We fit out attractions, and one customer wants a fortune-telling show on a small indoor stage. It needs an automaton: four different life-size upper-body humanoid figures on a carousel that brings one at a time before the audience. The bare framework may be seen.

Waists, heads and the fortune-teller's arms must pause at any angle. Broad gestures may run from end to end. The customer supplies one head with a 20 mm socket and five hands with 18 mm sockets; more heads may follow.

Mains, compressed air and the desk's signals hang from rigging over the middle of the stage. The desk has start, reset and a stop button with two contacts. The floor is dry, level and takes M10 anchors. The audience stands on one side. The show should start when a visitor comes within 3 m and halt when one comes within reach. At a stop nothing may drop suddenly. We'll adjust poses on site, and our own fitters will service it.

| Need | Target or limit |
|---|---|
| Machines a year | 1 |
| Next figure brought to the front | within 5 s |
| Circle swept at the arms' full reach | 2.6 m across at most |
| Height above the stage, without the overhead feeds | 1.4 m at most |
| Mass | 80 kg at most |
| Load in each hand | 0.2 kg |
| Full arm gesture | within 2 s |
| Push on a fitted head, from any side | 100 N |
| Load down on the outer edge of a figure's stand | 200 N |
| Sideways push at that edge that makes the carousel give way | 60 N at most |
| Electric supply | 100 V, 360 W |
| Air supply | 0.6 MPa |

## Design

**1. Four figures, one place in front**

The figures face outward, with their fronts 530 or 555 mm from the axis. A round deck under them, 1.11 m across in 6 mm aluminium sheet, would weigh about 16 kg. A cross of narrow aluminium beams needs 4.1 m at 0.49 kg/m, which is 2 kg. So the figures stand on a cross.

The longest arm belongs to the slim figure, 626 mm from shoulder to fingertip. Its waist axis is 500 mm from the carousel's. With arm and waist turned outward, the fingertip is about 650 mm further out, so the circle is 2.3 m across.

The controls could stand in a cabinet beside the stage, but then every motor lead and air tube would cross the turning joint. I put them on a rack in the middle of the cross. Only mains, signals and air come down to it.

**2. A turntable without a slip ring**

Turning 270° shows all four figures, so the overhead leads need only slack. One lead comes from below, from the visitor scanner. It lies in six coils in the column; 0.75 of a turn more tightens them from 22 to about 20 mm radius.

- **Bearing.** A crossed-roller ring, 55 x 120 x 15. The 200 N load gives 200 x 0.555 = 111 N m, and a push on the head about 67 N m more. The ring's static moment is 29.5 kN x 85 mm / 2 = 1,250 N m.
- **Drive.** A belt round a 120 mm pulley would pull 28 / 0.06 = 470 N sideways and need a guard. Instead, a hollow-shaft worm gear motor sits on a fixed, keyed stub and walks round it with the carousel. It gives 24 N m at 4 rpm and locks itself.
- **Giving way.** Its limiter slips at 28 N m, which is 28 / 0.53 = 53 N at the nearer stands.
- **End stops.** Two rubber-sleeved steel posts meet a lobe on the column 2° beyond the travel.

**3. A frame that can be altered on site**

Welded steel tube, 20 x 20 x 1.5, weighs 0.87 kg/m and can't be taken apart. Slotted 20 mm aluminium profile weighs 0.49 kg/m, and its nuts slide. It suits one machine with four different figures.

The worst bar is the rack beam. At the upright's screw hole, 350 mm in from its end, 200 N gives 70 N m. Over a section modulus of about 650 mm³ that is 108 MPa. The figure's own weight adds about 20 MPa, against a yield near 170 MPa.

The steel base plate, 480 x 600 x 5, carries a welded 90 mm column and four levelling feet. The narrow side resists tipping with about 589 N x 0.197 m = 116 N m. A 100 N push on a head asks 91 N m and the 200 N load up to 72 N m. Either is safe alone, but not both, so two M10 anchors hold the plate down.

**4. Waists and necks that carry a push**

100 N on the head acts 173 mm above the neck's bearing: 17 N m. A 60 mm gearhead's output bearing takes perhaps 4 to 8 N m. So the head stands on a crossed-roller ring, 20 x 70 x 12, good for 8.35 kN x 41.5 mm / 2 = 173 N m. The motor below gives torque only, through a spring pin. The broad and box figures have the same neck, though their heads may come later: a bare hub would leave the 17 N m to the gearhead.

The waist has the same ring. There the push gives 100 x 0.418 = 42 N m, and the most loaded M3 screw of the inner ring sees about 4 x 42 / (6 x 0.028) = 1 kN.

**5. Arms: motors where they pause, air where they needn't**

| Joint | Needed, N m | Given, N m |
|---|---|---|
| Slim shoulder, 60 mm gear motor | 2.6, estimated | 4 |
| Slim elbow, smart servo; the shorter broad forearm needs less | 1.15 | 1.6 |
| Broad shoulder, two 16 x 30 cylinders | 3.2, estimated | 6.4 |
| Broad upper arm twist, 42 mm gear motor | 0.6, estimated | 1.8 |
| Tall shoulders, one 20 x 50 cylinder | 2.2, estimated | 4.5 |
| Tall elbow, 16 x 30 cylinder | 0.8, estimated | 1.4 |

- **Slim elbow.** The load takes 0.2 x 9.81 x 0.283 = 0.56 N m, the hand about 0.4, and the rest of the forearm about 0.2. A 0.97 kg gear motor there would add 1.9 N m at the shoulder and save 0.34, making 4.2 of 4 N m. The servo weighs 0.17 kg and forms the head of the forearm, between two 3 mm cheeks.
- **Broad shoulders.** The gestures run from end to end and air is at hand. Each cylinder gives 121 N on at least 27 mm, and a pushed arm yields against the air.
- **Tall figure.** One hardened 10 mm shaft swings both arms, until the waist and neck drives need its room. The elbow stops on a pin and not in its cylinder.
- **Box figure.** Its elbows are fixed, and a 60 mm gear motor in each side wall swings the arm.

**6. Power, stopping and visitors**

Motors and valves draw 9.2 A at rated load and 12 A at peak; the controls draw 1.4 A. A plug-in relay breaks 5 A, so two 20 A contactors in series cut this rail, one for each contact of the stop button. A welded contactor bars the reset.

Each motor has its driver inside. One trunk lead serves each motor-driven figure, and thinner leads pass power and bus from motor to motor, with a free loop at each joint. Two 4 mm tubes serve each cylinder.

A laser scanner on a boom has a far zone that starts the show and a near zone that halts it.

**Making, for one machine**

- Bars: 6063 profile, sawn, cross-drilled and tapped. Counterbores let screw heads bear on the slot's floor.
- Plates: laser-cut 5052 sheet, or S235 for the base, then drilled and tapped; no bends and no dies to pay off.
- Forks, knuckles, clevises, arm hubs: milled 6061, each an outline with bores across it. Tabs enter the bar's slots and stop pieces on one screw from turning.
- Pins, spigots, waist hubs, neck flange, stub: turned. The tall figure's shaft is 42CrMo4, hardened and ground.
- Bought: rings, motors, cylinders, controls, fasteners, corner brackets.

**Assembly and service**

1. Fit the scanner boom to the welded base, then join hub plate, ring, motor, stub and base. Coil the scanner's lead in the column from below, while the window in the base plate can be reached. Work on a crate as a trestle, with the feet hanging past it, then lift the turntable off and anchor it on the stage before anything else goes on.
2. Equip the control panel on the bench, fit it to the rack, then mount rack, valve plate and outriggers.
3. Build each figure aside, with its own leads and any sleeve, hands and head, and bolt figures on in opposite pairs: slim, box, broad, tall.
4. Run leads and tubes to the rack, test the stop with the arms down, set zones, zeros and flow controls, then test it again with the arms up.
5. For service, each figure comes off by four screws from below and its corner brackets, once its leads and tubes are unplugged.

**Check against the brief**

The model that follows doesn't yet have the early anchoring, the tall figure's new torso and drives, the scanner's new place, the stops between neighbouring arms or anything that the buyer's answer on the end stops may bring. All five hold up its release. For the anchoring, the studs, their nuts and the move from crate to stage still have to be worked out. The model's show still moves the tall and the box figure together; that does no harm while the tall figure's arms run on air, but must change with its new drives.

| Target | Verdict |
|---|---|
| One a year | Met: no part needs a mould or a die |
| Next figure, 5 s | Met between neighbours: 90 / 24 = 3.75 s, and about 0.3 s for each ramp. Straight from the last figure back to the first would take 270 / 24 = 11.3 s. So the show runs there and back, 1-2-3-4-3-2, and only ever changes between neighbours, though the middle two then appear twice |
| Circle, 2.6 m | Met: 2.3 m |
| Height, 1.4 m | Met: 1.2 m on the feet, over the highest lead |
| Mass, 80 kg | To be weighed: first estimate 60 kg, adding up the pieces without the crate gives about 67, or 72 once the tall figure has its four gear motors of about 1 kg each and 1 kg of rings and plates |
| 0.2 kg a hand | To be tested: the slim elbow's sum holds, the other torques are estimates |
| Gesture, 2 s | To be set and tested: the slowest, on air, is planned at 1.5 s |
| 100 N on a head | The rings of neck and waist hold; torso frame and base plate to be tested. From the side, the carousel slips first, at 28 / 0.5 = 56 N, unless an end stop holds it |
| 200 N on a stand | Beams hold; stress in the hub plate beside its windows and in the base plate beside the column to be tested |
| Gives way by 60 N | Not shown between the stops: 53 N leaves 60 x 0.53 - 28 = 3.8 N m for the ring's friction and the limiter's scatter, so the limiter must be set by spring balance at the stand. Missed at each end of the travel, where a push toward the stop meets it after 2°. More travel only moves that point, and whoever the carousel catches can push it back the way it came. Question for the buyer: may it stand firm there? |
| 100 V, 360 W | To be measured: as drawn, 13.4 A x 24 V = 322 W at peak, about 358 W from the mains if the power supply loses a tenth. The tall figure's four new gear motors add 0.5 A each: at rated load all then ask (9.2 + 1.4 + 2) x 24 / 0.9 = 336 W, but over 360 W if they peak together. So the controller then moves the tall and the box figure only in turn: with the box figure's four like motors on their brakes, the peak stays at 358 W. The supply's loss is a guess: if more is measured, the broad figure must take turns too |
| Air, 0.6 MPa | Met on the estimated torques: the tightest, the tall elbow, needs 0.8 / 1.4 x 0.6 = 0.34 MPa |
| Start at 3 m, halt within reach | To be tested: range 4 m |
| No sudden drop at a stop | To be tested |
| Waists and heads pause at any angle | Missed on the tall figure: it has no waist or neck drive, so only its arms move. Its shoulder shaft and cylinder stand in the way of both, so before release it must get a pedestal, torso and neck like the slim figure's, gear motors at the shoulders included, and a white tube short enough to pass the rack when the waist turns |
| Fortune-teller's arms pause too | To be tested on the slim figure: its motors can hold any angle, but the shoulder's 2.6 of 4 N m is an estimate |
| Sockets, 20 and 18 mm | Spigots are 19.9 and 17.9 mm; measure the sockets before turning them. The tall figure's head spigot comes with its new neck |
| Poses set on site | Met for motors, by set point. Air-driven arms keep their stroke; at the shoulders the rod ends shift it. The tall elbow's ends are fixed by its stop pin, and the box figure's elbows by their plates |

Risks still open:

- The elbow servos have no brakes, and the cylinders vent at a stop. Those limbs sink, slowed by gearing or exhaust needles. If any drops in step 4, elbows need brakes or springs, and cylinders piloted check valves.
- A straight slim arm hangs 107 mm below the scanner's top. Only the controller keeps elbows bent while the carousel turns, and neighbouring arms apart. Before release the scanner must move beyond the hands' sweep, and stops that keep neighbours apart must be worked out.
- The scanner reports to the controller and is no safety device; the site needs a barrier, which we must ask the buyer to put up beyond the arms' circle.
- Nobody may lean on the machine while it stands on the crate, hence the anchoring in step 1.

design.py (build123d, millimetres) builds the pieces and their assembly, and ends with product, the parts list, where each made piece names the folder of its shop programs. Its other words: bodies: what moves as one, the first standing still; joins: how the copies of a body hold; joints: a tree, each at 0 in the pose drawn; stops: copies that meet at the end of a range; loops: pins that close a linkage; cables: drawn only; order: each copy with the way it comes from, and how far; show: about six seconds of the product at work; slings: cloth or cord fast to two bodies; yearly: how many are made in a year; spec: the ratings, loads, sizes and flows of such a product; drives: what moves each axis; tools: tool points with their payload. Part 1 of 5:

FILE: design.py
"""Four-figure carousel automaton: figures of slotted aluminium profile, moved by gear motors and air cylinders, on a cross of outriggers round a control rack."""

import functools
import math
from collections import defaultdict

from build123d import *


X, Y, Z, ORIGIN = Vector(1, 0, 0), Vector(0, 1, 0), Vector(0, 0, 1), Vector(0, 0, 0)
UP = (Align.CENTER, Align.CENTER, Align.MIN)
DOWN = (Align.CENTER, Align.CENTER, Align.MAX)
SIDES = {"left": 1, "right": -1}  # a figure faces its own -y, so its left is +x

# ---- Slotted profile, series 20 with 6 mm slots, and its M5 joints
BAR, HALF = 20, 10
SLOT, LIP, SLOT_DEPTH, CAVITY, WEB, CORE_HOLE = 6, 1.6, 6, 11, 1.7, 4.2
BAR_EDGE = 1
SEAT, GRIP = HALF - SLOT_DEPTH, BAR - SLOT_DEPTH  # from a bar's axis to the floor of its slot, where a screw head bears; and the metal under that head
M5, M5_CLEAR, M5_SINK, M5_HEAD, TAP_DEPTH, TAP_DRILL_DEPTH = 5, 5.5, 9, 5, 14, 17
M2_5, M2_5_CLEAR, M3, M3_CLEAR, M4, M4_CLEAR, M8, M8_CLEAR, M10 = 2.5, 2.9, 3, 3.4, 4, 4.5, 8, 9, 10
BRACKET, BRACKET_W, BRACKET_T, BRACKET_HOLE, BRACKET_SLOT = 28, 18, 3.4, 18, 2
LEAD_IN = 0.4
TAB_W = SLOT - 0.1
TABS = {"Bar end": (5, HALF, 5), "Small clevis": (3.5, 6.5, 1.5), "Large clevis": (5, 13, 1.5)}  # pairs that clock a piece in a bar's slots: from and to, beside its screw, and height

# ---- Stand and base
CRATE_L, CRATE_W, CRATE_H, CRATE_RIM, CRATE_WALL = 540, 370, 340, 16, 3
BASE_W, BASE_L, BASE_T = 480, 600, 5  # the plate lies centred on the crate, and its weight keeps the machine upright there
BASE_Z = CRATE_H + BASE_T
FOOT_INSET, FOOT_STUD, FOOT_D, FOOT_H, FOOT_OUT = 25, 100, 56, 26, 12  # FOOT_OUT: stud above the plate
REAR_FOOT_X = 180
FEET = [(s * x, y * (BASE_L / 2 - FOOT_INSET)) for x, y in ((BASE_W / 2 - FOOT_INSET, -1), (REAR_FOOT_X, 1)) for s in (1, -1)]  # on stage it stands on these; the crate is a workshop trestle
HOLD_DOWN_HOLE, HOLD_DOWNS = 11, [(-s * 80, s * (BASE_L / 2 - FOOT_INSET)) for s in (1, -1)]  # two M10 anchors draw it down on its feet to the stage
COLUMN, COLUMN_WALL, COLUMN_CAP_T = 90, 3, 8
COLUMN_WINDOW, GROMMET_HOLE, COLUMN_CABLE_Z = 76, 12, 18
GROMMETS = {"Column grommet": COLUMN_WALL, "Plate grommet": BASE_T}  # the wall that each sits in
P_CLIP_W, P_CLIP_T, P_CLIP_HOLE = 12, 1.5, 11
SCANNER_LEAD_HOLE, SCANNER_LEAD_CLAMP_Y = (30, -235), -130
COIL_R, COIL_PITCH, COIL_TURNS = 22, 7, 6  # the scanner's lead is coiled in the column, where it winds up as the carousel turns
COLUMN_CABLE, SCANNER_LEAD_CLAMP = Vector(COIL_R, -COLUMN / 2, COLUMN_CABLE_Z), (COIL_R + P_CLIP_HOLE, SCANNER_LEAD_CLAMP_Y)

# ---- Two flat bars, bolted end on end, carry a laser scanner in front of the base; it sees a visitor come near
SCANNER_ARM_X, SCANNER_ARM_W, SCANNER_ARM_ROOT, SCANNER_ARM_JOINT, SCANNER_ARM_LAP = -19, 60, -275, -402, 15
SCANNER_ROOT_BOLTS, SCANNER_JOINT_BOLTS = ([(SCANNER_ARM_X + s * 20, y) for s in (1, -1)] for y in (SCANNER_ARM_ROOT, SCANNER_ARM_JOINT))
SCANNER_AT, SCANNER_W, SCANNER_FIX, SCANNER_THREAD = (24, -603), 52, [(20, 20), (-20, -20)], 6
SCANNER_BODY_H, SCANNER_STEPS = 32, [(46, 38), (38, 62)]  # diameter and top of its collar and its window

# ---- Turntable
DECK_Z = 510  # top of the outriggers
BEAM_Z = DECK_Z - HALF
HUB_T, HUB_ARM, HUB_BOLTS, BEAM_BOLTS = 10, 175, (85, 140), (120, 160)
HUB_Z = DECK_Z - BAR - HUB_T
RINGS = {  # bolted crossed roller rings: bore, outside, width, roller circle, inner and outer bolt circle, holes, thread, its clearance hole, counterbore and its depth
    "Turntable": (55, 120, 15, 85, 65, 105, 8, M5, M5_CLEAR, 9.5, 5.4), "Waist": (20, 70, 12, 41.5, 28, 57, 6, M3, M3_CLEAR, 6.5, 3.3)}
RING_D, _, RING_B, _, RING_INNER_PCD, RING_OUTER_PCD, RING_HOLES, *_, RING_SINK = RINGS["Turntable"]
RING_Z = HUB_Z - RING_B
HUB_BORE, HUB_WINDOW, HUB_WINDOW_INSET = 92, (54, 76), 42  # the bore clears the inner ring; a window lightens each arm
GLAND, GLAND_PITCH, GLAND_THREAD_L, GLAND_H = 12, 1.5, 6, 19  # it holds the scanner's lead on the axis
SEAT_D, SEAT_T, SEAT_PILOT, CAP_BORE = 76, 5, 5, 30
CAP_TOP = RING_Z - SEAT_T
CAP_Z = CAP_TOP - COLUMN_CAP_T
COLUMN_H = CAP_Z - BASE_Z
STUB_D, STUB_BORE, STUB_H = 20, 8, 68  # the fixed shaft that the gear motor walks round; it is hollow for the scanner's lead
KEY, KEY_L, KEY_SEAT, KEY_WAY, KEY_Z = 6, 28, 3.5, 2.8, 50  # DIN 6885: its depth in shaft and hub, and its middle above the column
MOTOR_TORQUE, SLIP_TORQUE, MOTOR_RPM = 24, 28, 4  # N m: a pushed or blocked carousel slips in the gear motor's limiter
MOTOR_D, MOTOR_X, MOTOR_Z, MOTOR_ENDS = 80, 68, 112, (-18, 76)  # the motor lies along y, above its gear case
WORM_X, WORM_Z, WORM_R, WHEEL_R, GEAR_CASE_H, OUTPUT_D, OUTPUT_L = 36, 32, 20, 38, 56, 32, 48
MOTOR_FOOT, MOTOR_FOOT_T, MOTOR_BOLTS = (138, 64), 10, [(x * 62, y * 24) for x in (1, -1) for y in (1, -1)]
CAP_W, LOBE_W, LOBE_R, SENSOR_R, SENSOR_D, SENSOR_L, SENSOR_GAP = 100, 16, 92, 82, 12, 60, 2  # a lobe toward -x marks home and stands in the buffers' way
TRAVEL, OVERRUN = 270, 2
BUFFER_R, BUFFER_D, BUFFER_H = 86, 25, HUB_Z - CAP_Z  # two hang from the hub
STOP_POST_D, STOP_POST_HEAD_D, STOP_POST_HEAD_T = 15, 20, 3  # the steel core of a buffer
BUFFER_ANGLE = OVERRUN + math.degrees(math.asin((LOBE_W + BUFFER_D) / 2 / BUFFER_R))
BUFFERS = [(BUFFER_R * math.cos(math.radians(a)), BUFFER_R * math.sin(math.radians(a))) for a in (180 + BUFFER_ANGLE, 180 - TRAVEL - BUFFER_ANGLE)]

# ---- Outriggers and the frames that stand on them; a figure's front face is its y = 0
GAUGE = 55  # from the middle of an outrigger to the axis of each bar
REACH_X, REACH_Y = 530, 555
DEPTH = 110
FRONT, MIDDLE, BACK = HALF, DEPTH / 2, DEPTH - HALF
WAIST_Z, SHOULDER_Z = 710, 955
WAIST_RAIL_Z, TOP_Z = WAIST_Z - HALF, SHOULDER_Z - HALF
SIDE_RAIL_Z = WAIST_RAIL_Z - HALF
CYLINDER_RAIL_Z = SIDE_RAIL_Z - BAR
SPINE_X, LOWER_Z, SHOULDER_X = 25, 880, 180
END_RAIL_X = SHOULDER_X - HALF

# ---- Square gear motors. Each has its driver, encoder and brake inside, and three sockets on one side that pass 24 V and the bus on
GEAR_MOTORS = {  # side, length, shaft's offset toward the sockets, pilot, shaft, from the face to its cross hole, watts, N m rated and peak, grams
    "Waist motor": (60, 140, 0, 44, 10, 38, 10, 4, 5.2, 1100), "Shoulder motor": (60, 116, 16, 18, 10, 60, 10, 4, 5.2, 1000),
    "Joint motor": (60, 116, 0, 44, 10, 20, 10, 4, 5.2, 970), "Neck motor": (60, 116, 0, 44, 10, 27, 10, 4, 5.2, 974), "Twist motor": (42, 96, 0, 22, 8, 11, 5, 1.8, 2.3, 440)}
MOTOR_FRAMES = {60: (44.5, 70, M4, M4_CLEAR, "Screw M4x50"), 42: (34.5, 48, M3, M3_CLEAR, "Screw M3x40")}  # gearhead's length, its bolt circle, thread, clearance hole and screw
GEAR_RATIO, GEAR_RPM, PILOT_H, SHAFT_TAIL, SHAFT_INSIDE, MOTOR_SOCKETS, MOTOR_SOCKET_L = 200, 15, 3, 8, 20, (10, 20, 30), 4

# ---- Waist: the motor hangs in the pedestal under a plate; the torso's floor turns on a crossed roller ring above it
PLATE_T, WAIST_PLATE_W, WAIST_PLATE_BOLTS, WAIST_TRAVEL = 6, 100, [(x * 34, y * (MIDDLE - FRONT)) for x in (1, -1) for y in (1, -1)], 30
WAIST_RING_D, _, WAIST_RING_B, _, WAIST_INNER_PCD, WAIST_OUTER_PCD, WAIST_HOLES, *_, WAIST_RING_SINK = RINGS["Waist"]
WAIST_HUB_D, WAIST_HUB_T, WAIST_HUB_PILOT = 38, 3, 8
WAIST_HUB_Z = WAIST_Z + PLATE_T + WAIST_RING_B
FLOOR_Z = WAIST_HUB_Z + WAIST_HUB_T + PLATE_T  # the torso stands here
WAIST_HUB_PIN = WAIST_Z + GEAR_MOTORS["Waist motor"][5] - WAIST_HUB_Z

# ---- Rack
RACK_X, RACK_TOP, UPRIGHT_W, LOW_CROSSBAR_Z, POST_TOP = 210, 1390, 40, 825, 890
RACK_IN, POST_X = RACK_X - UPRIGHT_W, RACK_X - HALF
SHEET_T, PANEL_T, PANEL_BOTTOM, PANEL_STEP, PANEL_NARROW = 4, 3, 535, 950, 188
PANEL_Y = -GAUGE + HALF + PANEL_T  # the face that carries the controls
PANEL_TOP = RACK_TOP - 3  # its edge stays clear of the leads that cross the top bar
PANEL_SCREWS = [(s * x, z) for s in (1, -1) for x, z in ((RACK_IN + HALF, 560), (RACK_IN + HALF, 925), (120, RACK_TOP - HALF))]
DUCT_W, DUCT_H, DUCT_WALL, DUCT_PITCH, DUCT_SLOT, DUCT_INSET = 30, 60, 2, 20, 7, 30
DUCTS = {  # length, upright or not, centres
    "Cross duct": (330, False, [(0, 1355), (0, 1180), (0, 980), (0, 760)]),
    "Upper side duct": (405, True, [(180, 1167.5), (-180, 1167.5)]),
    "Lower side duct": (190, True, [(155, 870), (-155, 870)])}
CONTROLLER_Z, RELAY_TERMINAL_Z, TERMINAL_Z, RELAY_Z, STRIP_Z = 1270, 1108, 1030, 875, 705
RAIL_W, RAIL_H, RAIL_BACK, RAIL_T, RAIL_INSET = 35, 7.5, 27, 1, 25  # top-hat rail to IEC 60715
RAILS = {"Long rail": (326, [CONTROLLER_Z, RELAY_TERMINAL_Z, TERMINAL_Z, STRIP_Z]), "Short rail": (276, [RELAY_Z])}
RELAY_PITCH = 25
DEVICES = {  # width, height, depth from the panel, places along its rail, height of the rail
    "Controller": (140, 90, 80, [90], CONTROLLER_Z),
    "Expansion unit": (64, 90, 80, [-17, -86], CONTROLLER_Z),
    "Relay terminal": (240, 84, 38, [40], RELAY_TERMINAL_Z),
    "Upper relay socket": (23, 72, 30, [-97 - k * RELAY_PITCH for k in range(3)], RELAY_TERMINAL_Z),
    "Supply terminals": (120, 42, 42, [100], TERMINAL_Z),
    "Lower relay socket": (23, 72, 30, [124 - k * RELAY_PITCH for k in range(7)], RELAY_Z),
    "Breaker": (35, 85, 70, [-60], RELAY_Z),
    "Power supply": (60, 110, 120, [-108], RELAY_Z),
    "Terminal strip": (200, 36, 58, [50], STRIP_Z),
    "Contactor": (45, 58, 57, [-85, -131], STRIP_Z)}  # one for each channel of the stop circuit
VALVE_PLATE_Z, VALVE_PLATE_H, VALVE_PITCH, VALVE_DEPTH, MANIFOLD_END = 825, 210, 15, 42, 12
VALVE_PLATE_SCREWS = [(s * (RACK_IN + HALF), VALVE_PLATE_Z + k * 85) for s in (1, -1) for k in (1, -1)]
MANIFOLD_T, VALVE_PORTS, SUPPLY_PORT_L = 16, (22, 34), 14
MANIFOLDS = {"Large manifold": (5, -122, 803, 100), "Small manifold": (1, -8, 832, 60)}  # stations, its middle across the rack and above the floor, height
AIR_UNIT_Y, AIR_UNIT_FIX, AIR_UNIT_X, AIR_UNIT_L, AIR_UNIT_Z = 150, 46, (-12, 50), 76, (30, 88)  # its body: across, along and above the outrigger
AIR_UNIT_PORTS = [(Vector(AIR_UNIT_X[1], -24, 42), X), (Vector(38, AIR_UNIT_L / 2, 50), Y), (Vector(20, AIR_UNIT_L / 2, 50), Y)]  # one inlet, and an outlet for each manifold

EARTH_STUDS, EARTH_LUG_L, LUG_T, LOCK_WASHER_T = [(-40, 785), (-90, 785)], 17, 0.8, 0.5  # for the mains lead and the power supply
PLUGS = {"Mains plug": (-50, -85, 1278), "Signal plug": (78, -85, 1258), "Air coupling": (250, -96, 1255)}  # they meet the feeds from overhead
MAINS_LEAD, SIGNAL_LEAD, SCANNER_LEAD, HOSE_CLAMP_Z, HANG_Z, CORD_GRIP = 7, 5, 5, 1300, 1360, 14  # the plugs swing on their leads from HANG_Z
CORD_CLAMP_T, CORD_BITE = 3, 0.8  # anchorage of the mains cord
TUBE, SUPPLY_TUBE, LEAD, TRUNK_LEAD, BUS_LEAD, ELBOW_LEAD, LANE = 4, 8, 2.5, 6, 4.5, 3, 9.4  # LANE: room for a cylinder's two tubes and its lead
TREFOIL = [(0, -2.1), (0, 2.1), (-2.8, 0)]
OUTRIGGER_LINES = {  # which side of the figure, how far from its face they leave the bar, that bar, their layers, and where they are tied
    "slim": (1, 410, "Outrigger-3", 1, (206, 336)), "tall": (-1, 280, "Rack beam-1", 1, (242,)), "broad": (1, 235, "Rack beam-1", 3, (194,)), "box": (1, 370, "Outrigger-2", 1, (188, 318))}
RISERS = {  # the tubes' way from the foot of the rack to above the ports
    "Large manifold": [(245, -96, 555), (245, -96, 990), (66, -96, 1002), (-20, -96, 980), (-75, -96, 950)],
    "Small manifold": [(200, -128, 555), (200, -128, 925), (70, -100, 945)]}
RISER_PITCH, BUNDLE, RISER_TIES = 4.1, (7.7, 20), [(0, 0.3), (0, 0.9), (1, 0.9), (3, 0.3)]  # ties, pulled tight: on which straight of the large riser, and how far along it
TRUNK_FOOT, STRAP_W, STRAP_T = 150, 3.6, 1.2
CABLE_TIES = {1: "Short cable tie", 3: "Long cable tie"}  # by the layers that they hold

# ---- Air cylinders after ISO 6432
CYLINDERS = {  # bore, stroke
    "Swing cylinder": (20, 50), "Joint cylinder": (16, 30)}
BORES = {
    16: dict(tube=17.3, cap=20, cap_l=12, nose=16, nose_l=17, rod=6, rod_out=22, thread=16, pitch=1, dead=60, eye=8, eye_w=12, port=5, port_pitch=0.8, valve=20,
             nut=3, nut_af=10, end=30, end_thread=13, end_head=18, end_w=6.75, ball=12.7, ball_w=9, neck=10, end_af=11, size="Small"),
    20: dict(tube=21.3, cap=27, cap_l=16, nose=22, nose_l=20, rod=8, rod_out=24, thread=20, pitch=1.25, dead=71, eye=11, eye_w=16, port=9.73, port_pitch=0.907, valve=26,
             nut=4, nut_af=13, end=36, end_thread=16, end_head=22, end_w=9, ball=15.88, ball_w=12, neck=12.5, end_af=14, size="Large")}
AIR_BAR, PORT_DEPTH, SOCKET_Z, SOCKET_L = 6, 5, 7, 15
REED_L, REED_AT = 16, 14  # a switch for each end of the stroke; the piston's magnet stands REED_AT from the rear cap
PLAY, SLIP, PIN_PLAY, GROOVE_PLAY, END_PLAY = 0.2, 0.1, 0.04, 0.05, 0.3  # END_PLAY: at each bearing of a shoulder shaft
CLEVIS_BASE = 12
CLEVISES = {"Small clevis": (16, 20, 24, 6.5), "Large clevis": (20, 26, 25, 9)}  # bore of its cylinder, width, pin height, lug radius

# ---- Hinges of elbows and shoulders
PIN, BUSH_OD, BUSH_L, BUSH_FLANGE, BUSH_T = 6, 8, 6, 12, 1
FORK_W, FORK_GAP, FORK_R, FORK_THROAT, FORK_L = 30, 22.2, 8, 26, 45
KNUCKLE_W, KNUCKLE_R, KNUCKLE_SEAT, LEVER_R, LEVER_FLOOR, FILLET = 20, 9, 10, 6.5, 5.6, 4.5
ELBOW_TRAVEL, SPREAD_TRAVEL, SWING_TRAVEL, NECK_TRAVEL, TWIST_RANGE = 92, 55, 90, 45, (-20, 90)  # the neck turns so far to each side; the twist counts inward
ELBOW_LEVER, SPREAD_LEVER, SPREAD_LEVER_ANGLE = 20, 32, 30
KNUCKLES = {  # stem, lever, its angle from the stem toward the back, screw
    "Elbow knuckle": (24, ELBOW_LEVER, 180 - ELBOW_TRAVEL / 2, "Frame screw"),
    "Shoulder knuckle": (40, SPREAD_LEVER, SPREAD_LEVER_ANGLE, "Screw M5x40")}
STOP_PIN_Z, HORN_R, HORN_DROP = 15, 17.5, 9.5  # an elbow's stop pin stands in its fork above the hinge, between two horns of the knuckle
ELBOW_STOPS = {"Elbow knuckle": ELBOW_TRAVEL}  # the travel from horn to horn
FORKS = {"Hinge fork": (0,), "Elbow fork": (0, STOP_PIN_Z)}  # where their pins stand
ELBOW_REACH, SPREAD_REACH = 160, 161  # from a hinge back to the pin of its cylinder
CLIPS = {6: (5, 11, 0.7), 8: (7, 14, 0.9), 10: (8, 16, 1)}  # shaft: groove, outside and thickness of its DIN 6799 clip
PIN_HEAD_T, PIN_TAIL = 1.5, 1.8
PINS = {"Hinge pin": (6, FORK_W), "Eye pin": (6, KNUCKLE_W), "Large eye pin": (8, 26), "Crank pin": (8, 22)}  # diameter, grip

# ---- Shoulder shafts
SHAFT, SHAFT_PLAY = 10, 0.02
BEARING_OD, BEARING_W, BEARING_RING, BEARING_LIP = 30, 9, 16.4, 26  # 6200: outside, width, outside of the inner ring, bore of the lip behind it
BEARING_SEAT = BEARING_OD - 0.02  # N7, a light press fit
SHAFT_Y, SHAFT_DROP = 75, 30  # behind the front face, and under the axis of the top rails
SHAFT_Z = TOP_Z - SHAFT_DROP
HANGER_T, HANGER_R, LEDGE, LEDGE_T = 12, 19, 4, 6  # a hanger's ledges lie against the undersides of its two rails and line its bearing up
CRANK, CRANK_W, CRANK_ARM_R, CRANK_THROAT, HUB_R = 35, 22, 8, 12, 10
CROSS_PIN, SMALL_PIN, CROSS_PIN_L = 4, 3, 20
SPRING_PINS = {"Spring pin": (CROSS_PIN, 11.24, 1.2), "Small spring pin": (SMALL_PIN, 6.32, 0.662)}  # diameter, kN in double shear, grams
ARM_HUB_STEM, ARM_HUB_SEAT = 25, 11

# ---- Slim and broad elbows: a servo is the head of the forearm, and two cheeks on the upper arm's lug hold it by its horn and its idler
# Case, horns and tapped holes are those of the Dynamixel XH540-V270-R; it stands out beside the arm
SERVO_W, SERVO_L, SERVO_D, SERVO_HEAD, SERVO_R, SERVO_SEAMS = 33.5, 58.5, 44, 13.75, 3, (-15, 15)  # across, long, along its axis, from there to its head, corners, and where its covers meet
SERVO_TAIL, SERVO_FIX, SERVO_THREAD = SERVO_L - SERVO_HEAD, [(x * 12, y * 10) for x in (1, -1) for y in (1, -1)], 4  # four threads in its tail
SERVO_HORN_D, SERVO_HORN_T, SERVO_HORN_OUT, SERVO_PCD, SERVO_HOLES, SERVO_HORN_THREAD, SERVO_BOSS_D, SERVO_BOSS_H = 26, 4, 2.6, 22, 8, 3, 10, 2
ELBOW_TORQUE, ELBOW_PEAK, ELBOW_STALL, ELBOW_RPM, ELBOW_SOCKET = 1.6, 2, 9.2, 20, Vector(-12, SERVO_W / 2 + 2.5, -24)  # its current limit sets the peak
LUG_W, LUG_D, LUG_THROAT, LUG_L, LUG_GAP = SERVO_D + 2 * SERVO_HORN_OUT, 24, 22, 34, 1  # LUG_GAP: under the ladder's foot
CHEEK_T, CHEEK_FIX, CHEEK_THREAD = 3, [(s * LUG_D / 4, (LUG_THROAT + LUG_L) / 2) for s in (1, -1)], (M4, 9, 3.3, 11.5)
HORN_SCREWS = [(y * SERVO_PCD / math.sqrt(8), z * SERVO_PCD / math.sqrt(8)) for y in (1, -1) for z in (1, -1)]  # every other hole is used
ELBOW_FLANGE_D, ELBOW_FLANGE_T = 38, 4.5
FOREARM_START = SERVO_TAIL + ELBOW_FLANGE_T
FOREARM_D, FOREARM_WALL, FOREARM_FIX, SPIGOT_PILOT = 25, 1.5, 8, 14  # FOREARM_FIX: from each end to its screws
SPIGOT_D, SPIGOT_L, COLLAR_D, COLLAR_T, SPIGOT_STEP, SPIGOT_SCREW_Z = 18, 25, 34, 4, 5, 14
WRIST_SCREW_L, WRIST_SCREW_SEAT = 40, 25  # it pins the cuff to the spigot
SLIM_FOREARM, BROAD_FOREARM, SLIM_WRIST_TURN = 156, 96, 25  # from the elbow to the tube's end
FOREARMS = {  # length, and the turn of the holes that set its hand
    "Slim left forearm": (SLIM_FOREARM, SLIM_WRIST_TURN), "Slim right forearm": (SLIM_FOREARM, -SLIM_WRIST_TURN), "Broad left forearm": (BROAD_FOREARM, 0), "Broad right forearm": (BROAD_FOREARM, -25)}

# ---- Necks
NECK_PLATE_W, NECK_Z = 70, SHOULDER_Z + PLATE_T
NECK_FLANGE_D, NECK_FLANGE_T, NECK_FLANGE_H, NECK_BOSS_D = 50, 6, 16, 24
HEAD_Z, HEAD_SPIGOT_D, HEAD_SPIGOT_L, HEAD_RING_D, HEAD_RING_H, HEAD_SCREW_L = 986, 20, 62, 130, 24, 55  # the head seats on the end of the spigot
RINGS["Neck"] = RINGS["Waist"]  # the head's spigot stands on a ring like the waist's, and the motor only turns it
HEAD_SPIGOT_Z, HEAD_FLANGE_T, HEAD_BOLT_TURN, HEAD_RELIEF_D, HEAD_RELIEF_TOP = NECK_Z + WAIST_RING_B, 5, 30, 13, 2  # the cross pin passes between the flange's screws
HEAD_SPIGOT_PIN = SHOULDER_Z + GEAR_MOTORS["Neck motor"][5] - HEAD_SPIGOT_Z

# ---- Slim figure
SLIM_MOTOR_X = END_RAIL_X - HALF - PLATE_T  # the face of a shoulder motor
SLIM_ARM_X = SLIM_MOTOR_X + GEAR_MOTORS["Shoulder motor"][5]
SHOULDER_PLATE_W, SHOULDER_PLATE_TOP, SHOULDER_PLATE_BOLTS = 69, 948, (46, 72)
UPPER_ARM, SLIM_ELBOW_POSE = 200, 26
COVER_D, COVER_WALL, COVER_START = 32, 1.5, 61  # the white tube on the right forearm; it begins below the servo
SLEEVE_D, SLEEVE_WALL, SLEEVE_TOP, SLEEVE_BEND, SLEEVE_GATHER, SLEEVE_HEM = 67, 1, 12, 100, 6, 24  # the white sleeve on the left arm, which begins so far under the shoulder's axis; it is wide enough for the elbow's cheeks

# ---- Broad figure
BROAD_HINGE_X = SPINE_X + HALF + CLEVISES["Small clevis"][2] + SPREAD_REACH
BROAD_RAIL_X = BROAD_HINGE_X - FORK_L
BROAD_END_RAIL_X = BROAD_RAIL_X - BAR
LADDER, LADDER_TIE_Z, TIE_W, LADDER_FOOT_W, BROAD_SPREAD_POSE = 212, 66, 20, 46, 31  # each side of a ladder is two bars, face to face
BROAD_POSE = {"left": (0, 90), "right": (90, 54)}  # twist and elbow
CHEST_BAR_X, CHEST_BAR_BOTTOM, CHEST_BAR_FIX = -SPINE_X, 725, (765, 850)
DECK_X, DECK_L, DECK_T = 100, 120, 3
GUSSET_X, GUSSET_W, FLANK_Z, FLANK_H = 143, 56, 785, 86  # plates behind the shoulders and on both flanks

# ---- Box figure
BOX_X, BOX_DEPTH, BOX_BOTTOM, STAGGER = 140, 230, 775, 6  # STAGGER lets the screws of a corner pass each other
BOX_FLOOR_Z, BOX_BACK, MULLION_X = BOX_BOTTOM + HALF, BOX_DEPTH - HALF, 62
BOX_SIDE_RAILS = (BOX_FLOOR_Z + STAGGER, TOP_Z - STAGGER)
BOX_SHAFT_Y, BOX_SHAFT_Z, BOX_PLATE_W = 146, 897, 64
BOX_ARM_X = BOX_X + HALF + GEAR_MOTORS["Joint motor"][5]
BOX_UPPER_ARM, BOX_FOREARM, BOX_ELBOW_ANGLE, SPLICE_GAP, SPLICE_HOLES = 185, 190, 28, 4, (18, 46)

# ---- Tall figure
TALL_MID_Z, TALL_HANGER_X, TALL_ARM_X, TALL_STUB_X, TALL_STUB, TALL_UPPER_ARM, TALL_FOREARM = 825, 26, -190, 125, 125, 220, 135
TALL_SWING_POSE, TALL_ELBOW_POSE, TALL_WRIST_TURN = 5, 22, 35  # the spigot is turned to set the hand before its screw is tightened
STAFF_D, STAFF_WALL, STAFF_ABOVE, STAFF_BELOW, STAFF_FIX, STAFF_ACCESS = 60, 2, 330, 230, (42, 150), 11
SADDLE_H, SADDLE_W, SADDLE_T = 13, 20, 16
SIDE_PLATE_W, SIDE_PLATE_H, SIDE_PLATE_Z, SIDE_PLATE_SCREWS = 50, 160, 756, (-6, 48)
OUTRIGGER_DECK_X, OUTRIGGER_DECK_HOLE = 355, 70  # the plate between the beams behind it

SHAFTS = {  # its two ends, the hangers that it is clipped between, and its cross holes with their angle up from the front
    "Tall shoulder shaft": ((TALL_ARM_X - HALF, TALL_STUB_X + HALF), (-TALL_HANGER_X, TALL_HANGER_X), [(0, 45), (TALL_ARM_X, 0), (TALL_STUB_X, 0)])}


def cut_bar(start, end, tapped="", *holes):
    """A length of profile between two coordinates, tapped M5 at its "start", "end" or "both".
    Each hole is (coordinate, face): the face is counterbored for the screw's head; "X" and "Y" are plain through holes."""
    way = math.copysign(1, end - start)
    return dict(length=abs(end - start), tapped=[e for e in ("start", "end") if tapped in (e, "both")], holes=[((at - start) * way, face) for at, face in holes])


def both(*places, face="+X"):
    return [(s * at, face) for at in places for s in (-1, 1)]


INSIDE, BOX_INSIDE = GAUGE - HALF, BOX_X - HALF
STEM = {name: row[0] for name, row in KNUCKLES.items()}
MAIN_HOLES = both(*BEAM_BOLTS) + both(REACH_X - FRONT, REACH_X - BACK, POST_X, face="-X")
BARS = {
    # outriggers and rack
    "Rack beam": cut_bar(-REACH_X, REACH_X, "", *MAIN_HOLES, *both(RACK_IN + HALF, face="-X")),
    "Post beam": cut_bar(-REACH_X, REACH_X, "", *MAIN_HOLES),
    "Outrigger": cut_bar(GAUGE + HALF, REACH_Y, "", *((y, "+X") for y in HUB_BOLTS), (REACH_Y - FRONT, "-X"), (REACH_Y - BACK, "-X")),
    "Left upright": cut_bar(DECK_Z, RACK_TOP, "start", (RACK_TOP - HALF, "+X"), (LOW_CROSSBAR_Z, "+X"), (POST_TOP - HALF, "-Y")) | dict(double=True),
    "Right upright": cut_bar(DECK_Z, RACK_TOP, "start", (RACK_TOP - HALF, "+X"), (LOW_CROSSBAR_Z, "+X"), (POST_TOP - HALF, "+Y")) | dict(double=True),
    "Rack crossbar": cut_bar(-RACK_IN, RACK_IN, "both"),
    "Rack post": cut_bar(DECK_Z, POST_TOP, "start", (POST_TOP - HALF, "+X")),
    "Cross rail": cut_bar(-INSIDE, INSIDE, "both"),
    # pedestals
    "Left pedestal post": cut_bar(DECK_Z, WAIST_Z, "start", (WAIST_RAIL_Z, "+X"), (SIDE_RAIL_Z, "-Y")),
    "Right pedestal post": cut_bar(DECK_Z, WAIST_Z, "start", (WAIST_RAIL_Z, "+X"), (SIDE_RAIL_Z, "+Y")),
    "Side rail": cut_bar(BAR, DEPTH - BAR, "both"),
    "Single cylinder rail": cut_bar(-GAUGE - HALF, GAUGE + HALF, "", *both(GAUGE), (0, "+X")),
    # slim and broad torsos
    "Spine post": cut_bar(FLOOR_Z, TOP_Z - HALF, "both", (LOWER_Z, "+X")),
    "Clevis spine post": cut_bar(FLOOR_Z, TOP_Z - HALF, "both", (LOWER_Z, "+X"), (TOP_Z - SPREAD_LEVER, "+X")),
    "Lower shoulder rail": cut_bar(SPINE_X + HALF, SHOULDER_X, "start", (END_RAIL_X, "+X")),
    "Slim shoulder rail": cut_bar(SPINE_X - HALF, SHOULDER_X, "", (SPINE_X, "Y"), (END_RAIL_X, "+X")),
    "Motor rail": cut_bar(BAR, DEPTH - BAR, "both", *((y, "+X") for y in SHOULDER_PLATE_BOLTS)),
    "Broad shoulder rail": cut_bar(SPINE_X - HALF, BROAD_RAIL_X, "end", (SPINE_X, "Y"), (BROAD_END_RAIL_X, "+X")),
    "Chest bar": cut_bar(CHEST_BAR_BOTTOM, SHOULDER_Z, "", *((z, "+X") for z in CHEST_BAR_FIX)),
    # arms, measured from the joint above
    "Slim upper arm": cut_bar(ARM_HUB_STEM, UPPER_ARM - LUG_L, "both"),
    "Inner ladder bar": cut_bar(STEM["Shoulder knuckle"], LADDER, "both", (LADDER_TIE_Z, "X")),
    "Outer ladder bar": cut_bar(0, LADDER, "end", (LADDER_TIE_Z, "+X")),
    # box figure
    "Front waist post": cut_bar(FLOOR_Z, BOX_BOTTOM, "both"),
    "Rear waist post": cut_bar(FLOOR_Z, BOX_BOTTOM + STAGGER, "both"),
    "Box post": cut_bar(BOX_BOTTOM, SHOULDER_Z, "", (BOX_FLOOR_Z, "+X"), (TOP_Z, "+X"), (BOX_FLOOR_Z + STAGGER, "+Y"), (TOP_Z - STAGGER, "+Y")),
    "Box front floor rail": cut_bar(-BOX_INSIDE, BOX_INSIDE, "both", *both(SPINE_X), *both(MULLION_X, face="-X")),
    "Box wall rail": cut_bar(-BOX_INSIDE, BOX_INSIDE, "both", *both(MULLION_X)),
    "Box roof rail": cut_bar(-BOX_INSIDE, BOX_INSIDE, "both"),
    "Box middle rail": cut_bar(-BOX_INSIDE, BOX_INSIDE, "both", *both(SPINE_X)),
    "Box side rail": cut_bar(BAR, BOX_DEPTH - BAR, "both", (BACK, "+X")),
    "Mullion": cut_bar(BOX_BOTTOM + BAR, SHOULDER_Z - BAR, "both"),
    "Box upper arm": cut_bar(ARM_HUB_STEM, BOX_UPPER_ARM - SPLICE_GAP, "start", *((BOX_UPPER_ARM - at, "+X") for at in SPLICE_HOLES)),
    "Box forearm": cut_bar(SPLICE_GAP, BOX_FOREARM, "", *((at, "+X") for at in SPLICE_HOLES)),
    # tall figure
    "Left tall post": cut_bar(DECK_Z, SHOULDER_Z, "start", (TOP_Z, "+X"), (TALL_MID_Z, "+X"), (TOP_Z - HALF, "-Y"), (SIDE_RAIL_Z, "-Y")),
    "Right tall post": cut_bar(DECK_Z, SHOULDER_Z, "start", (TOP_Z, "+X"), (TALL_MID_Z, "+X"), (TOP_Z - HALF, "+Y"), (SIDE_RAIL_Z, "+Y")),
    "Tall hanger rail": cut_bar(-INSIDE, INSIDE, "both", *both(TALL_HANGER_X)),
    "Tall upper arm": cut_bar(ARM_HUB_STEM, TALL_UPPER_ARM - FORK_L, "both", (TALL_UPPER_ARM - ELBOW_REACH, "+X")),
    "Tall forearm": cut_bar(STEM["Elbow knuckle"], TALL_FOREARM, "both"),
    "Tall arm stub": cut_bar(ARM_HUB_STEM, TALL_STUB, "start")}

SCREWS = {  # standard, diameter, length
    "Frame screw": ("ISO4762", 5, 25), **{f"Screw M{d}x{n}": ("ISO4762", d, n) for d, lengths in ((3, (10, 14, 16, 40)), (4, (50,)), (5, (8, 10, 12, 16, 18, 20, 35, 40))) for n in lengths},
    "Head screw": ("ISO4762", 5, HEAD_SCREW_L), "Stop post screw": ("ISO4762", 8, 25), "Manifold screw": ("ISO4762", 4, 20),
    "Panel screw": ("ISO7380", 5, 8), "Plate screw": ("ISO7380", 5, 10), "Staff screw": ("ISO7380", 5, 20), "Wrist screw": ("ISO7380", 5, WRIST_SCREW_L), "Forearm screw": ("ISO7380", 3, 6),
    "Rail screw": ("ISO7380", 4, 6), "Earth screw": ("ISO7380", 4, 6), "Cheek screw": ("ISO7380", 4, 10), "Horn screw": ("ISO7380", 2.5, 5), "Servo screw": ("ISO4762", 2.5, 8)}
HEADS = {  # across, high, key
    ("ISO4762", 2.5): (4.5, 2.5, 2), ("ISO4762", 3): (5.5, 3, 2.5), ("ISO4762", 4): (7, 4, 3), ("ISO4762", 5): (8.5, 5, 4), ("ISO4762", 8): (13, 8, 6),
    ("ISO7380", 2.5): (4.7, 1.4, 1.5), ("ISO7380", 3): (5.7, 1.65, 2), ("ISO7380", 4): (7.6, 2.2, 2.5), ("ISO7380", 5): (9.5, 2.75, 3)}


def polar(radius, degrees):
    return radius * math.cos(math.radians(degrees)), radius * math.sin(math.radians(degrees))


def circle_of(diameter, count, start=0):
    return [polar(diameter / 2, start + k * 360 / count) for k in range(count)]


def seat(at, way, across=None):
    """A place whose z runs along way."""
    return (Plane(origin=at, z_dir=way) if across is None else Plane(origin=at, x_dir=across, z_dir=way)).location


def drill(at, way, diameter, depth):
    """Inside a BuildPart: a flat-ended hole that enters at a point, from the side that way points to."""
    with Locations(seat(at, way)):
        Cylinder(diameter / 2, depth, align=DOWN, mode=Mode.SUBTRACT)


def drill_all(places, diameter, depth):
    """Inside a BuildPart: a pattern of such holes, each place a point and a way."""
    if places:
        with Locations([seat(at, way) for at, way in places]):
            Cylinder(diameter / 2, depth, align=DOWN, mode=Mode.SUBTRACT)


def bolt_circle(diameter, count, z, way, start=0):
    return [(Vector(x, y, z), way) for x, y in circle_of(diameter, count, start)]


def blind_thread(at, way, diameter=M5, depth=TAP_DEPTH, core=CORE_HOLE, drilled=TAP_DRILL_DEPTH):
    drill(at, way, diameter, depth)
    drill(at, way, core, drilled)


def lead_in(at, way, diameter):
    with Locations(seat(at, way)):
        Cone(diameter / 2 - LEAD_IN, diameter / 2 + LEAD_IN, 2 * LEAD_IN, align=DOWN, mode=Mode.SUBTRACT)


def turned(points):
    """The solid of revolution about z through (radius, z) points."""
    with BuildPart() as part:
        with BuildSketch(Plane.XZ):
            with BuildLine():
                Polyline(*points, close=True)
            make_face()
        revolve(axis=Axis.Z)
    return part.part


# ======== Frame bars

def profile_outline(width=BAR):
    """The corners of the slotted profile, anticlockwise."""
    slope = WEB / math.sqrt(2)
    half_slot = [(SLOT / 2, 0), (SLOT / 2, LIP), (CAVITY / 2, LIP), (CAVITY / 2, HALF - CAVITY / 2 - slope), (SEAT - slope, SLOT_DEPTH)]
    slot = [(-u, depth) for u, depth in half_slot] + half_slot[::-1]
    points = []
    for quarter, (reach, span) in enumerate([(width, BAR), (BAR, width)] * 2):
        side = [(reach / 2 - depth, middle + u) for middle in profile_cores(span) for u, depth in slot] + [(reach / 2, span / 2)]
        for _ in range(quarter):
            side = [(-y, x) for x, y in side]
        points += [(round(x, 3), round(y, 3)) for x, y in side]
    return points


def profile_cores(width):
    return [k * BAR + HALF - width / 2 for k in range(width // BAR)]


def profile_void():
    """The room between the two cores of the double profile."""
    slope, roof = WEB / math.sqrt(2), HALF - LIP
    quarter = [(HALF - SEAT, SEAT - slope), (HALF - CAVITY / 2 - 2 * slope, CAVITY / 2 + slope), (HALF - CAVITY / 2 - 2 * slope, roof)]
    top = quarter + [(-x, y) for x, y in quarter[::-1]]
    return [(round(x, 3), round(y, 3)) for x, y in top + [(-x, -y) for x, y in top]]


def bar_width(name):
    return UPRIGHT_W if BARS[name].get("double") else BAR


def bar_holes(name):
    """Each cross hole of a bar: its mouth, the way that this faces, the metal that it passes and the depth of its counterbore."""
    width = bar_width(name)
    holes = []
    for z, face in BARS[name]["holes"]:
        way = {"X": X, "Y": Y}[face[-1]] * (-1 if face[0] == "-" else 1)
        through = width if face[-1] == "X" else BAR
        holes.append((Vector(0 if face[-1] == "X" else width / 2 - HALF, 0, z) + way * through / 2, way, through, through - GRIP if len(face) > 1 else 0))
    return holes


def bar_threads(name):
    width = bar_width(name)
    return [(Vector(x, 0, 0), -Z) if end == "start" else (Vector(x, 0, BARS[name]["length"]), Z) for end in BARS[name]["tapped"] for x in profile_cores(width)]


def profile_section(width):
    with BuildSketch() as section:
        Polygon(*profile_outline(width), align=None)
        fillet(section.vertices().group_by(lambda v: round(abs(v.X) + abs(v.Y), 3))[-1], BAR_EDGE)
        with Locations([(x, 0) for x in profile_cores(width)]):
            Circle(CORE_HOLE / 2, mode=Mode.SUBTRACT)
        if width > BAR:
            Polygon(*profile_void(), align=None, mode=Mode.SUBTRACT)
    return section.sketch


def frame_bar(name):
    width = bar_width(name)
    with BuildPart() as bar:
        extrude(profile_section(width), amount=BARS[name]["length"])
        drill_all(bar_threads(name), M5, TAP_DEPTH)
        drill_all([(at, way) for at, way, _, _ in bar_holes(name)], M5_CLEAR, width)
        for depth in {hole[3] for hole in bar_holes(name)} - {0}:
            drill_all([(at, way) for at, way, _, sunk in bar_holes(name) if sunk == depth], M5_SINK, depth)
    return bar.part


def make_rack_beam():
    return frame_bar("Rack beam")


def make_post_beam():
    return frame_bar("Post beam")


def make_outrigger():
    return frame_bar("Outrigger")


def make_left_upright():
    return frame_bar("Left upright")


def make_right_upright():
    return frame_bar("Right upright")


def make_rack_crossbar():
    return frame_bar("Rack crossbar")


def make_rack_post():
    return frame_bar("Rack post")


def make_cross_rail():
    return frame_bar("Cross rail")


def make_left_pedestal_post():
    return frame_bar("Left pedestal post")


def make_right_pedestal_post():
    return frame_bar("Right pedestal post")


def make_side_rail():
    return frame_bar("Side rail")


def make_single_cylinder_rail():
    return frame_bar("Single cylinder rail")


def make_spine_post():
    return frame_bar("Spine post")


def make_clevis_spine_post():
    return frame_bar("Clevis spine post")


def make_lower_shoulder_rail():
    return frame_bar("Lower shoulder rail")


def make_slim_shoulder_rail():
    return frame_bar("Slim shoulder rail")


def make_motor_rail():
    return frame_bar("Motor rail")


def make_broad_shoulder_rail():
    return frame_bar("Broad shoulder rail")


def make_chest_bar():
    return frame_bar("Chest bar")


def make_slim_upper_arm():
    return frame_bar("Slim upper arm")


def make_inner_ladder_bar():
    return frame_bar("Inner ladder bar")


def make_outer_ladder_bar():
    return frame_bar("Outer ladder bar")


def make_front_waist_post():
    return frame_bar("Front waist post")


def make_rear_waist_post():
    return frame_bar("Rear waist post")


def make_box_post():
    return frame_bar("Box post")


def make_box_front_floor_rail():
    return frame_bar("Box front floor rail")


def make_box_wall_rail():
    return frame_bar("Box wall rail")


def make_box_roof_rail():
    return frame_bar("Box roof rail")


def make_box_middle_rail():
    return frame_bar("Box middle rail")


def make_box_side_rail():
    return frame_bar("Box side rail")


def make_mullion():
    return frame_bar("Mullion")


def make_box_upper_arm():
    return frame_bar("Box upper arm")


def make_box_forearm():
    return frame_bar("Box forearm")


def make_left_tall_post():
    return frame_bar("Left tall post")


def make_right_tall_post():
    return frame_bar("Right tall post")


def make_tall_hanger_rail():
    return frame_bar("Tall hanger rail")


def make_tall_upper_arm():
    return frame_bar("Tall upper arm")


def make_tall_forearm():
    return frame_bar("Tall forearm")


def make_tall_arm_stub():
    return frame_bar("Tall arm stub")


# ======== Plates: an outline from the laser, then drilled and tapped holes (x, y, diameter, tapped)

def plate(outline, thickness, holes):
    with BuildPart() as part:
        extrude(outline, amount=thickness)
        for diameter in {hole[2] for hole in holes}:
            drill_all([((x, y, thickness), Z) for x, y, d, _ in holes if d == diameter], diameter, thickness)
    return part.part


def tapped(diameter, places):
    return [(x, y, diameter, True) for x, y in places]


def drilled(diameter, places):
    return [(x, y, diameter, False) for x, y in places]


def shifted(places, by):
    return [(x + by[0], y + by[1]) for x, y in places]


def base_plate_plan():
    with BuildSketch() as outline:
        RectangleRounded(BASE_W, BASE_L, 5)
        Circle(COLUMN_WINDOW / 2, mode=Mode.SUBTRACT)  # way in for the driver
    return outline.sketch, BASE_T, tapped(M10, FEET) + tapped(M5, [SCANNER_LEAD_CLAMP, *SCANNER_ROOT_BOLTS]) + drilled(HOLD_DOWN_HOLE, HOLD_DOWNS) + drilled(GROMMET_HOLE, [SCANNER_LEAD_HOLE])


def scanner_arm_plan():
    start, end = SCANNER_ARM_ROOT + SCANNER_ARM_LAP, SCANNER_ARM_JOINT - SCANNER_ARM_LAP
    with BuildSketch() as outline:
        with Locations((SCANNER_ARM_X, (start + end) / 2)):
            RectangleRounded(SCANNER_ARM_W, start - end, 3)
    return outline.sketch, PLATE_T, drilled(M5_CLEAR, SCANNER_ROOT_BOLTS + SCANNER_JOINT_BOLTS)


def scanner_bracket_plan():
    """A flat bar that steps aside into a pad for the scanner."""
    (x, y), pad, start = SCANNER_AT, SCANNER_W / 2 + 1, SCANNER_ARM_JOINT + SCANNER_ARM_LAP
    left, right, knee = SCANNER_ARM_X - SCANNER_ARM_W / 2, SCANNER_ARM_X + SCANNER_ARM_W / 2, y + 2 * pad
    with BuildSketch() as outline:
        Polygon((left, start), (left, knee), (x - pad, y), (x - pad, y - pad), (x + pad, y - pad), (x + pad, y + pad), (right, knee), (right, start), align=None)
        fillet(outline.vertices(), 5)
    return outline.sketch, PLATE_T, tapped(M5, SCANNER_JOINT_BOLTS) + drilled(M3_CLEAR, shifted(SCANNER_FIX, SCANNER_AT))


def column_cap_plan():
    with BuildSketch() as outline:
        RectangleRounded(CAP_W, CAP_W, 12)
        Rectangle(LOBE_R, LOBE_W, align=(Align.MAX, Align.CENTER))
        fillet([v for v in outline.vertices() if abs(v.Y) < LOBE_W], 3)
        Circle(CAP_BORE / 2, mode=Mode.SUBTRACT)
    return outline.sketch, COLUMN_CAP_T, drilled(M5_CLEAR, circle_of(RING_INNER_PCD, RING_HOLES))


def hub_plate_plan():
    with BuildSketch() as outline:
        for turn in (0, 90):
            Rectangle(2 * HUB_ARM, 2 * GAUGE + BAR, rotation=turn)
        fillet(outline.vertices(), 5)
        Circle(HUB_BORE / 2, mode=Mode.SUBTRACT)
        with PolarLocations(HUB_ARM - HUB_WINDOW_INSET, 4):
            RectangleRounded(*HUB_WINDOW, 10, mode=Mode.SUBTRACT)
    beams = [(s * x, y) for x in BEAM_BOLTS for s in (1, -1) for y in (GAUGE, -GAUGE)] + [(x, s * y) for y in HUB_BOLTS for s in (1, -1) for x in (GAUGE, -GAUGE)]
    holes = tapped(M5, beams + circle_of(RING_OUTER_PCD, RING_HOLES)) + tapped(SENSOR_D, [(-SENSOR_R, 0)])
    return outline.sketch, HUB_T, holes + drilled(M8_CLEAR, BUFFERS) + drilled(M5_CLEAR, MOTOR_BOLTS)


def motor_screws(kind):
    """Round the gearhead's middle; the shaft is the origin, and the sockets face +y."""
    side, _, offset, *_ = GEAR_MOTORS[kind]
    return shifted(circle_of(MOTOR_FRAMES[side][1], 4, 45), (0, -offset))

def motor_plate(kind, width, height, middle=(0, 0), holes=()):
    """The plan of a plate that a gear motor is screwed to, with a hole for its pilot."""
    side, _, _, pilot, *_ = GEAR_MOTORS[kind]
    with BuildSketch() as outline:
        with Locations(middle):
            RectangleRounded(width, height, 4)
        Circle((pilot + PLAY) / 2, mode=Mode.SUBTRACT)
    return outline.sketch, PLATE_T, tapped(MOTOR_FRAMES[side][2], motor_screws(kind)) + list(holes)


def waist_plate_plan():
    return motor_plate("Waist motor", WAIST_PLATE_W, DEPTH, holes=drilled(M5_CLEAR, WAIST_PLATE_BOLTS) + tapped(M3, circle_of(WAIST_OUTER_PCD, WAIST_HOLES)))


def torso_floor_plan():
    with BuildSketch() as outline:
        RectangleRounded(NECK_PLATE_W, DEPTH, 4)
        Circle((WAIST_RING_D + PLAY) / 2, mode=Mode.SUBTRACT)
    return outline.sketch, PLATE_T, drilled(M5_CLEAR, NECK_BOLTS) + drilled(M3_CLEAR, circle_of(WAIST_INNER_PCD, WAIST_HOLES))


def neck_motor_plate_plan():
    return motor_plate("Joint motor", NECK_PLATE_W, DEPTH, holes=drilled(M5_CLEAR, NECK_BOLTS) + tapped(M3, circle_of(WAIST_OUTER_PCD, WAIST_HOLES)))


def neck_packer_plan():
    with BuildSketch() as outline:
        RectangleRounded(NECK_PLATE_W, BAR, 4)
    return outline.sketch, STAGGER, drilled(M5_CLEAR, [(SPINE_X, 0), (-SPINE_X, 0)])


def shoulder_plate_plan():
    """Its x is up and its y is the figure's."""
    low, high = LOWER_Z - HALF - SHAFT_Z, SHOULDER_PLATE_TOP - SHAFT_Z
    return motor_plate("Shoulder motor", high - low, SHOULDER_PLATE_W, ((low + high) / 2, MIDDLE + 0.2 - SHAFT_Y), tapped(M5, [(LOWER_Z - SHAFT_Z, y - SHAFT_Y) for y in SHOULDER_PLATE_BOLTS]))


BOX_PLATE_SCREWS = [(s * (BOX_PLATE_W / 2 - BAR), BOX_SHAFT_Z - z) for z in BOX_SIDE_RAILS for s in (1, -1)]


def box_plate_plan():
    """Its y is down."""
    return motor_plate("Joint motor", BOX_PLATE_W, BOX_SIDE_RAILS[1] - BOX_SIDE_RAILS[0] + BAR, (0, BOX_SHAFT_Z - sum(BOX_SIDE_RAILS) / 2), drilled(M5_CLEAR, BOX_PLATE_SCREWS))


LADDER_FOOT_SCREWS = [(x * (MIDDLE - FRONT), y * HALF) for x in (1, -1) for y in (1, -1)]


def ladder_foot_plan():
    return motor_plate("Twist motor", DEPTH, LADDER_FOOT_W, holes=drilled(M5_CLEAR, LADDER_FOOT_SCREWS))


GUSSET_SCREWS = [(x, z * (TOP_Z - LOWER_Z) / 2) for x in (0, -BAR) for z in (1, -1)]
FLANK_SCREWS = [(y * (MIDDLE - FRONT), z * (FLANK_H / 2 - BAR)) for y, z in ((1, 1), (-1, -1))]


def shoulder_gusset_plan():
    with BuildSketch() as outline:
        RectangleRounded(GUSSET_W, TOP_Z - LOWER_Z + BAR, 4)
    return outline.sketch, DECK_T, drilled(M5_CLEAR, GUSSET_SCREWS)


def flank_plate_plan():
    with BuildSketch() as outline:
        RectangleRounded(DEPTH, FLANK_H, 4)
    return outline.sketch, DECK_T, drilled(M5_CLEAR, FLANK_SCREWS)


def duct_screws(name):
    length, upright, centres = DUCTS[name]
    ends = [s * (length / 2 - DUCT_INSET) for s in (1, -1)]
    return [(x, z + e) if upright else (x + e, z) for x, z in centres for e in ends]


def rail_screws(name):
    return [(s * (RAILS[name][0] / 2 - RAIL_INSET), z) for z in RAILS[name][1] for s in (1, -1)]


def manifold_width(name):
    return MANIFOLDS[name][0] * VALVE_PITCH + 2 * MANIFOLD_END


def manifold_screws(name):
    return [(s * (manifold_width(name) - MANIFOLD_END) / 2, s * (MANIFOLDS[name][3] - MANIFOLD_END) / 2) for s in (1, -1)]


def rack_panel_plan():
    """Seen from behind: x as in the product, y the height above the floor."""
    half = [(PANEL_NARROW, PANEL_BOTTOM), (PANEL_NARROW, PANEL_STEP), (RACK_X, PANEL_STEP), (RACK_X, PANEL_TOP)]
    with BuildSketch() as outline:
        Polygon(*half, *[(-x, z) for x, z in half[::-1]], align=None)
        fillet(outline.vertices(), 3)
    fixings = [p for name in DUCTS for p in duct_screws(name)] + [p for name in RAILS for p in rail_screws(name)]
    return outline.sketch, PANEL_T, tapped(M4, fixings + EARTH_STUDS) + drilled(M5_CLEAR, PANEL_SCREWS)


def valve_plate_plan():
    with BuildSketch() as outline:
        with Locations((0, VALVE_PLATE_Z)):
            RectangleRounded(2 * RACK_X, VALVE_PLATE_H, 3)
    fixings = [p for name, (_, x, z, _) in MANIFOLDS.items() for p in shifted(manifold_screws(name), (x, z))]
    return outline.sketch, SHEET_T, tapped(M4, fixings) + drilled(M5_CLEAR, VALVE_PLATE_SCREWS)


NECK_BOLTS = [(x, y - MIDDLE) for x in (SPINE_X, -SPINE_X) for y in (FRONT, BACK)]
DECK_SCREWS = [(s * (DECK_L / 2 - BAR), s * (MIDDLE - FRONT)) for s in (1, -1)]
OUTRIGGER_DECK_SCREWS = [(x * (DECK_L / 2 - BAR), y * GAUGE) for x in (1, -1) for y in (1, -1)]


def neck_plate_plan():
    with BuildSketch() as outline:
        RectangleRounded(NECK_PLATE_W, DEPTH, 4)
    return outline.sketch, PLATE_T, drilled(M5_CLEAR, NECK_BOLTS) + tapped(M5, [(0, 0)])


def shoulder_deck_plan():
    with BuildSketch() as outline:
        RectangleRounded(DECK_L, DEPTH, 4)
    return outline.sketch, DECK_T, drilled(M5_CLEAR, DECK_SCREWS)


def outrigger_deck_plan():
    with BuildSketch() as outline:
        RectangleRounded(DECK_L, 2 * GAUGE + BAR, 4)
        Circle(OUTRIGGER_DECK_HOLE / 2, mode=Mode.SUBTRACT)
    return outline.sketch, DECK_T, drilled(M5_CLEAR, OUTRIGGER_DECK_SCREWS)


def side_plate_plan():
    with BuildSketch() as outline:
        RectangleRounded(SIDE_PLATE_W, SIDE_PLATE_H, 4)
    return outline.sketch, DECK_T, drilled(M5_CLEAR, [(FRONT - SIDE_PLATE_W / 2, z) for z in SIDE_PLATE_SCREWS])


def ladder_tie_plan():
    with BuildSketch() as outline:
        RectangleRounded(DEPTH, TIE_W, 3)
    return outline.sketch, PLATE_T, tapped(M5, [(FRONT - MIDDLE, 0), (BACK - MIDDLE, 0)])


def elbow_splice_plan():
    """Two legs that meet at the origin: one up the upper arm, one down the forearm."""
    legs = (90, BOX_ELBOW_ANGLE - 90)
    with BuildSketch() as outline:
        for angle in legs:
            with Locations(polar(SPLICE_HOLES[-1] / 2, angle)):
                SlotCenterToCenter(SPLICE_HOLES[-1], BAR, rotation=angle)
    return outline.sketch, PLATE_T, tapped(M5, [polar(r, angle) for angle in legs for r in SPLICE_HOLES])


def elbow_cheek_plan():
    """The elbow's axis is the origin, and y runs up to the lug."""
    with BuildSketch() as outline:
        with Locations((0, (LUG_L - LUG_D / 2) / 2)):
            RectangleRounded(LUG_D, LUG_L + LUG_D / 2, 4)
    return outline.sketch, CHEEK_T, drilled(SERVO_BOSS_D + PLAY, [(0, 0)]) + drilled(M2_5_CLEAR, HORN_SCREWS) + drilled(M4_CLEAR, CHEEK_FIX)


GREY, DARK_GREY, BLACK_PAINT = "#9aa3a5 paint", "#7c7d79 paint", "black paint"
PLATES = {  # plan, material, finish
    "Base plate": (base_plate_plan, "mild steel S235", GREY),
    "Column cap": (column_cap_plan, "mild steel S235", GREY),
    "Scanner arm": (scanner_arm_plan, "aluminium 5052-H32", DARK_GREY),
    "Scanner bracket": (scanner_bracket_plan, "aluminium 5052-H32", DARK_GREY),
    "Hub plate": (hub_plate_plan, "aluminium 5052-H32", "aluminium"),
    "Rack panel": (rack_panel_plan, "aluminium 5052-H32", "aluminium"),
    "Valve plate": (valve_plate_plan, "aluminium 5052-H32", "aluminium"),
    "Waist plate": (waist_plate_plan, "aluminium 5052-H32", "aluminium"),
    "Torso floor": (torso_floor_plan, "aluminium 5052-H32", "aluminium"),
    "Neck plate": (neck_plate_plan, "aluminium 5052-H32", "aluminium"),
    "Neck motor plate": (neck_motor_plate_plan, "aluminium 5052-H32", "aluminium"),
    "Neck packer": (neck_packer_plan, "aluminium 5052-H32", "aluminium"),
    "Shoulder plate": (shoulder_plate_plan, "aluminium 5052-H32", BLACK_PAINT),
    "Box plate": (box_plate_plan, "aluminium 5052-H32", "aluminium"),
    "Shoulder deck": (shoulder_deck_plan, "aluminium 5052-H32", "aluminium"),
    "Shoulder gusset": (shoulder_gusset_plan, "aluminium 5052-H32", "aluminium"),
    "Flank plate": (flank_plate_plan, "aluminium 5052-H32", "aluminium"),
    "Outrigger deck": (outrigger_deck_plan, "aluminium 5052-H32", "aluminium"),
    "Side plate": (side_plate_plan, "aluminium 5052-H32", "aluminium"),
    "Ladder tie": (ladder_tie_plan, "aluminium 5052-H32", "aluminium"),
    "Ladder foot": (ladder_foot_plan, "aluminium 5052-H32", "aluminium"),
    "Elbow splice": (elbow_splice_plan, "aluminium 5052-H32", "aluminium"),
    "Elbow cheek": (elbow_cheek_plan, "aluminium 5052-H32", "aluminium")}


def make_base_plate():
    return plate(*base_plate_plan())


def make_column_cap():
    return plate(*column_cap_plan())


def make_scanner_arm():
    return plate(*scanner_arm_plan())


def make_scanner_bracket():
    return plate(*scanner_bracket_plan())


def make_hub_plate():
    return plate(*hub_plate_plan())


def make_rack_panel():
    return plate(*rack_panel_plan())


def make_valve_plate():
    return plate(*valve_plate_plan())


def make_waist_plate():
    return plate(*waist_plate_plan())


def make_torso_floor():
    return plate(*torso_floor_plan())


def make_neck_plate():
    return plate(*neck_plate_plan())


def make_neck_motor_plate():
    return plate(*neck_motor_plate_plan())


def make_neck_packer():
    return plate(*neck_packer_plan())
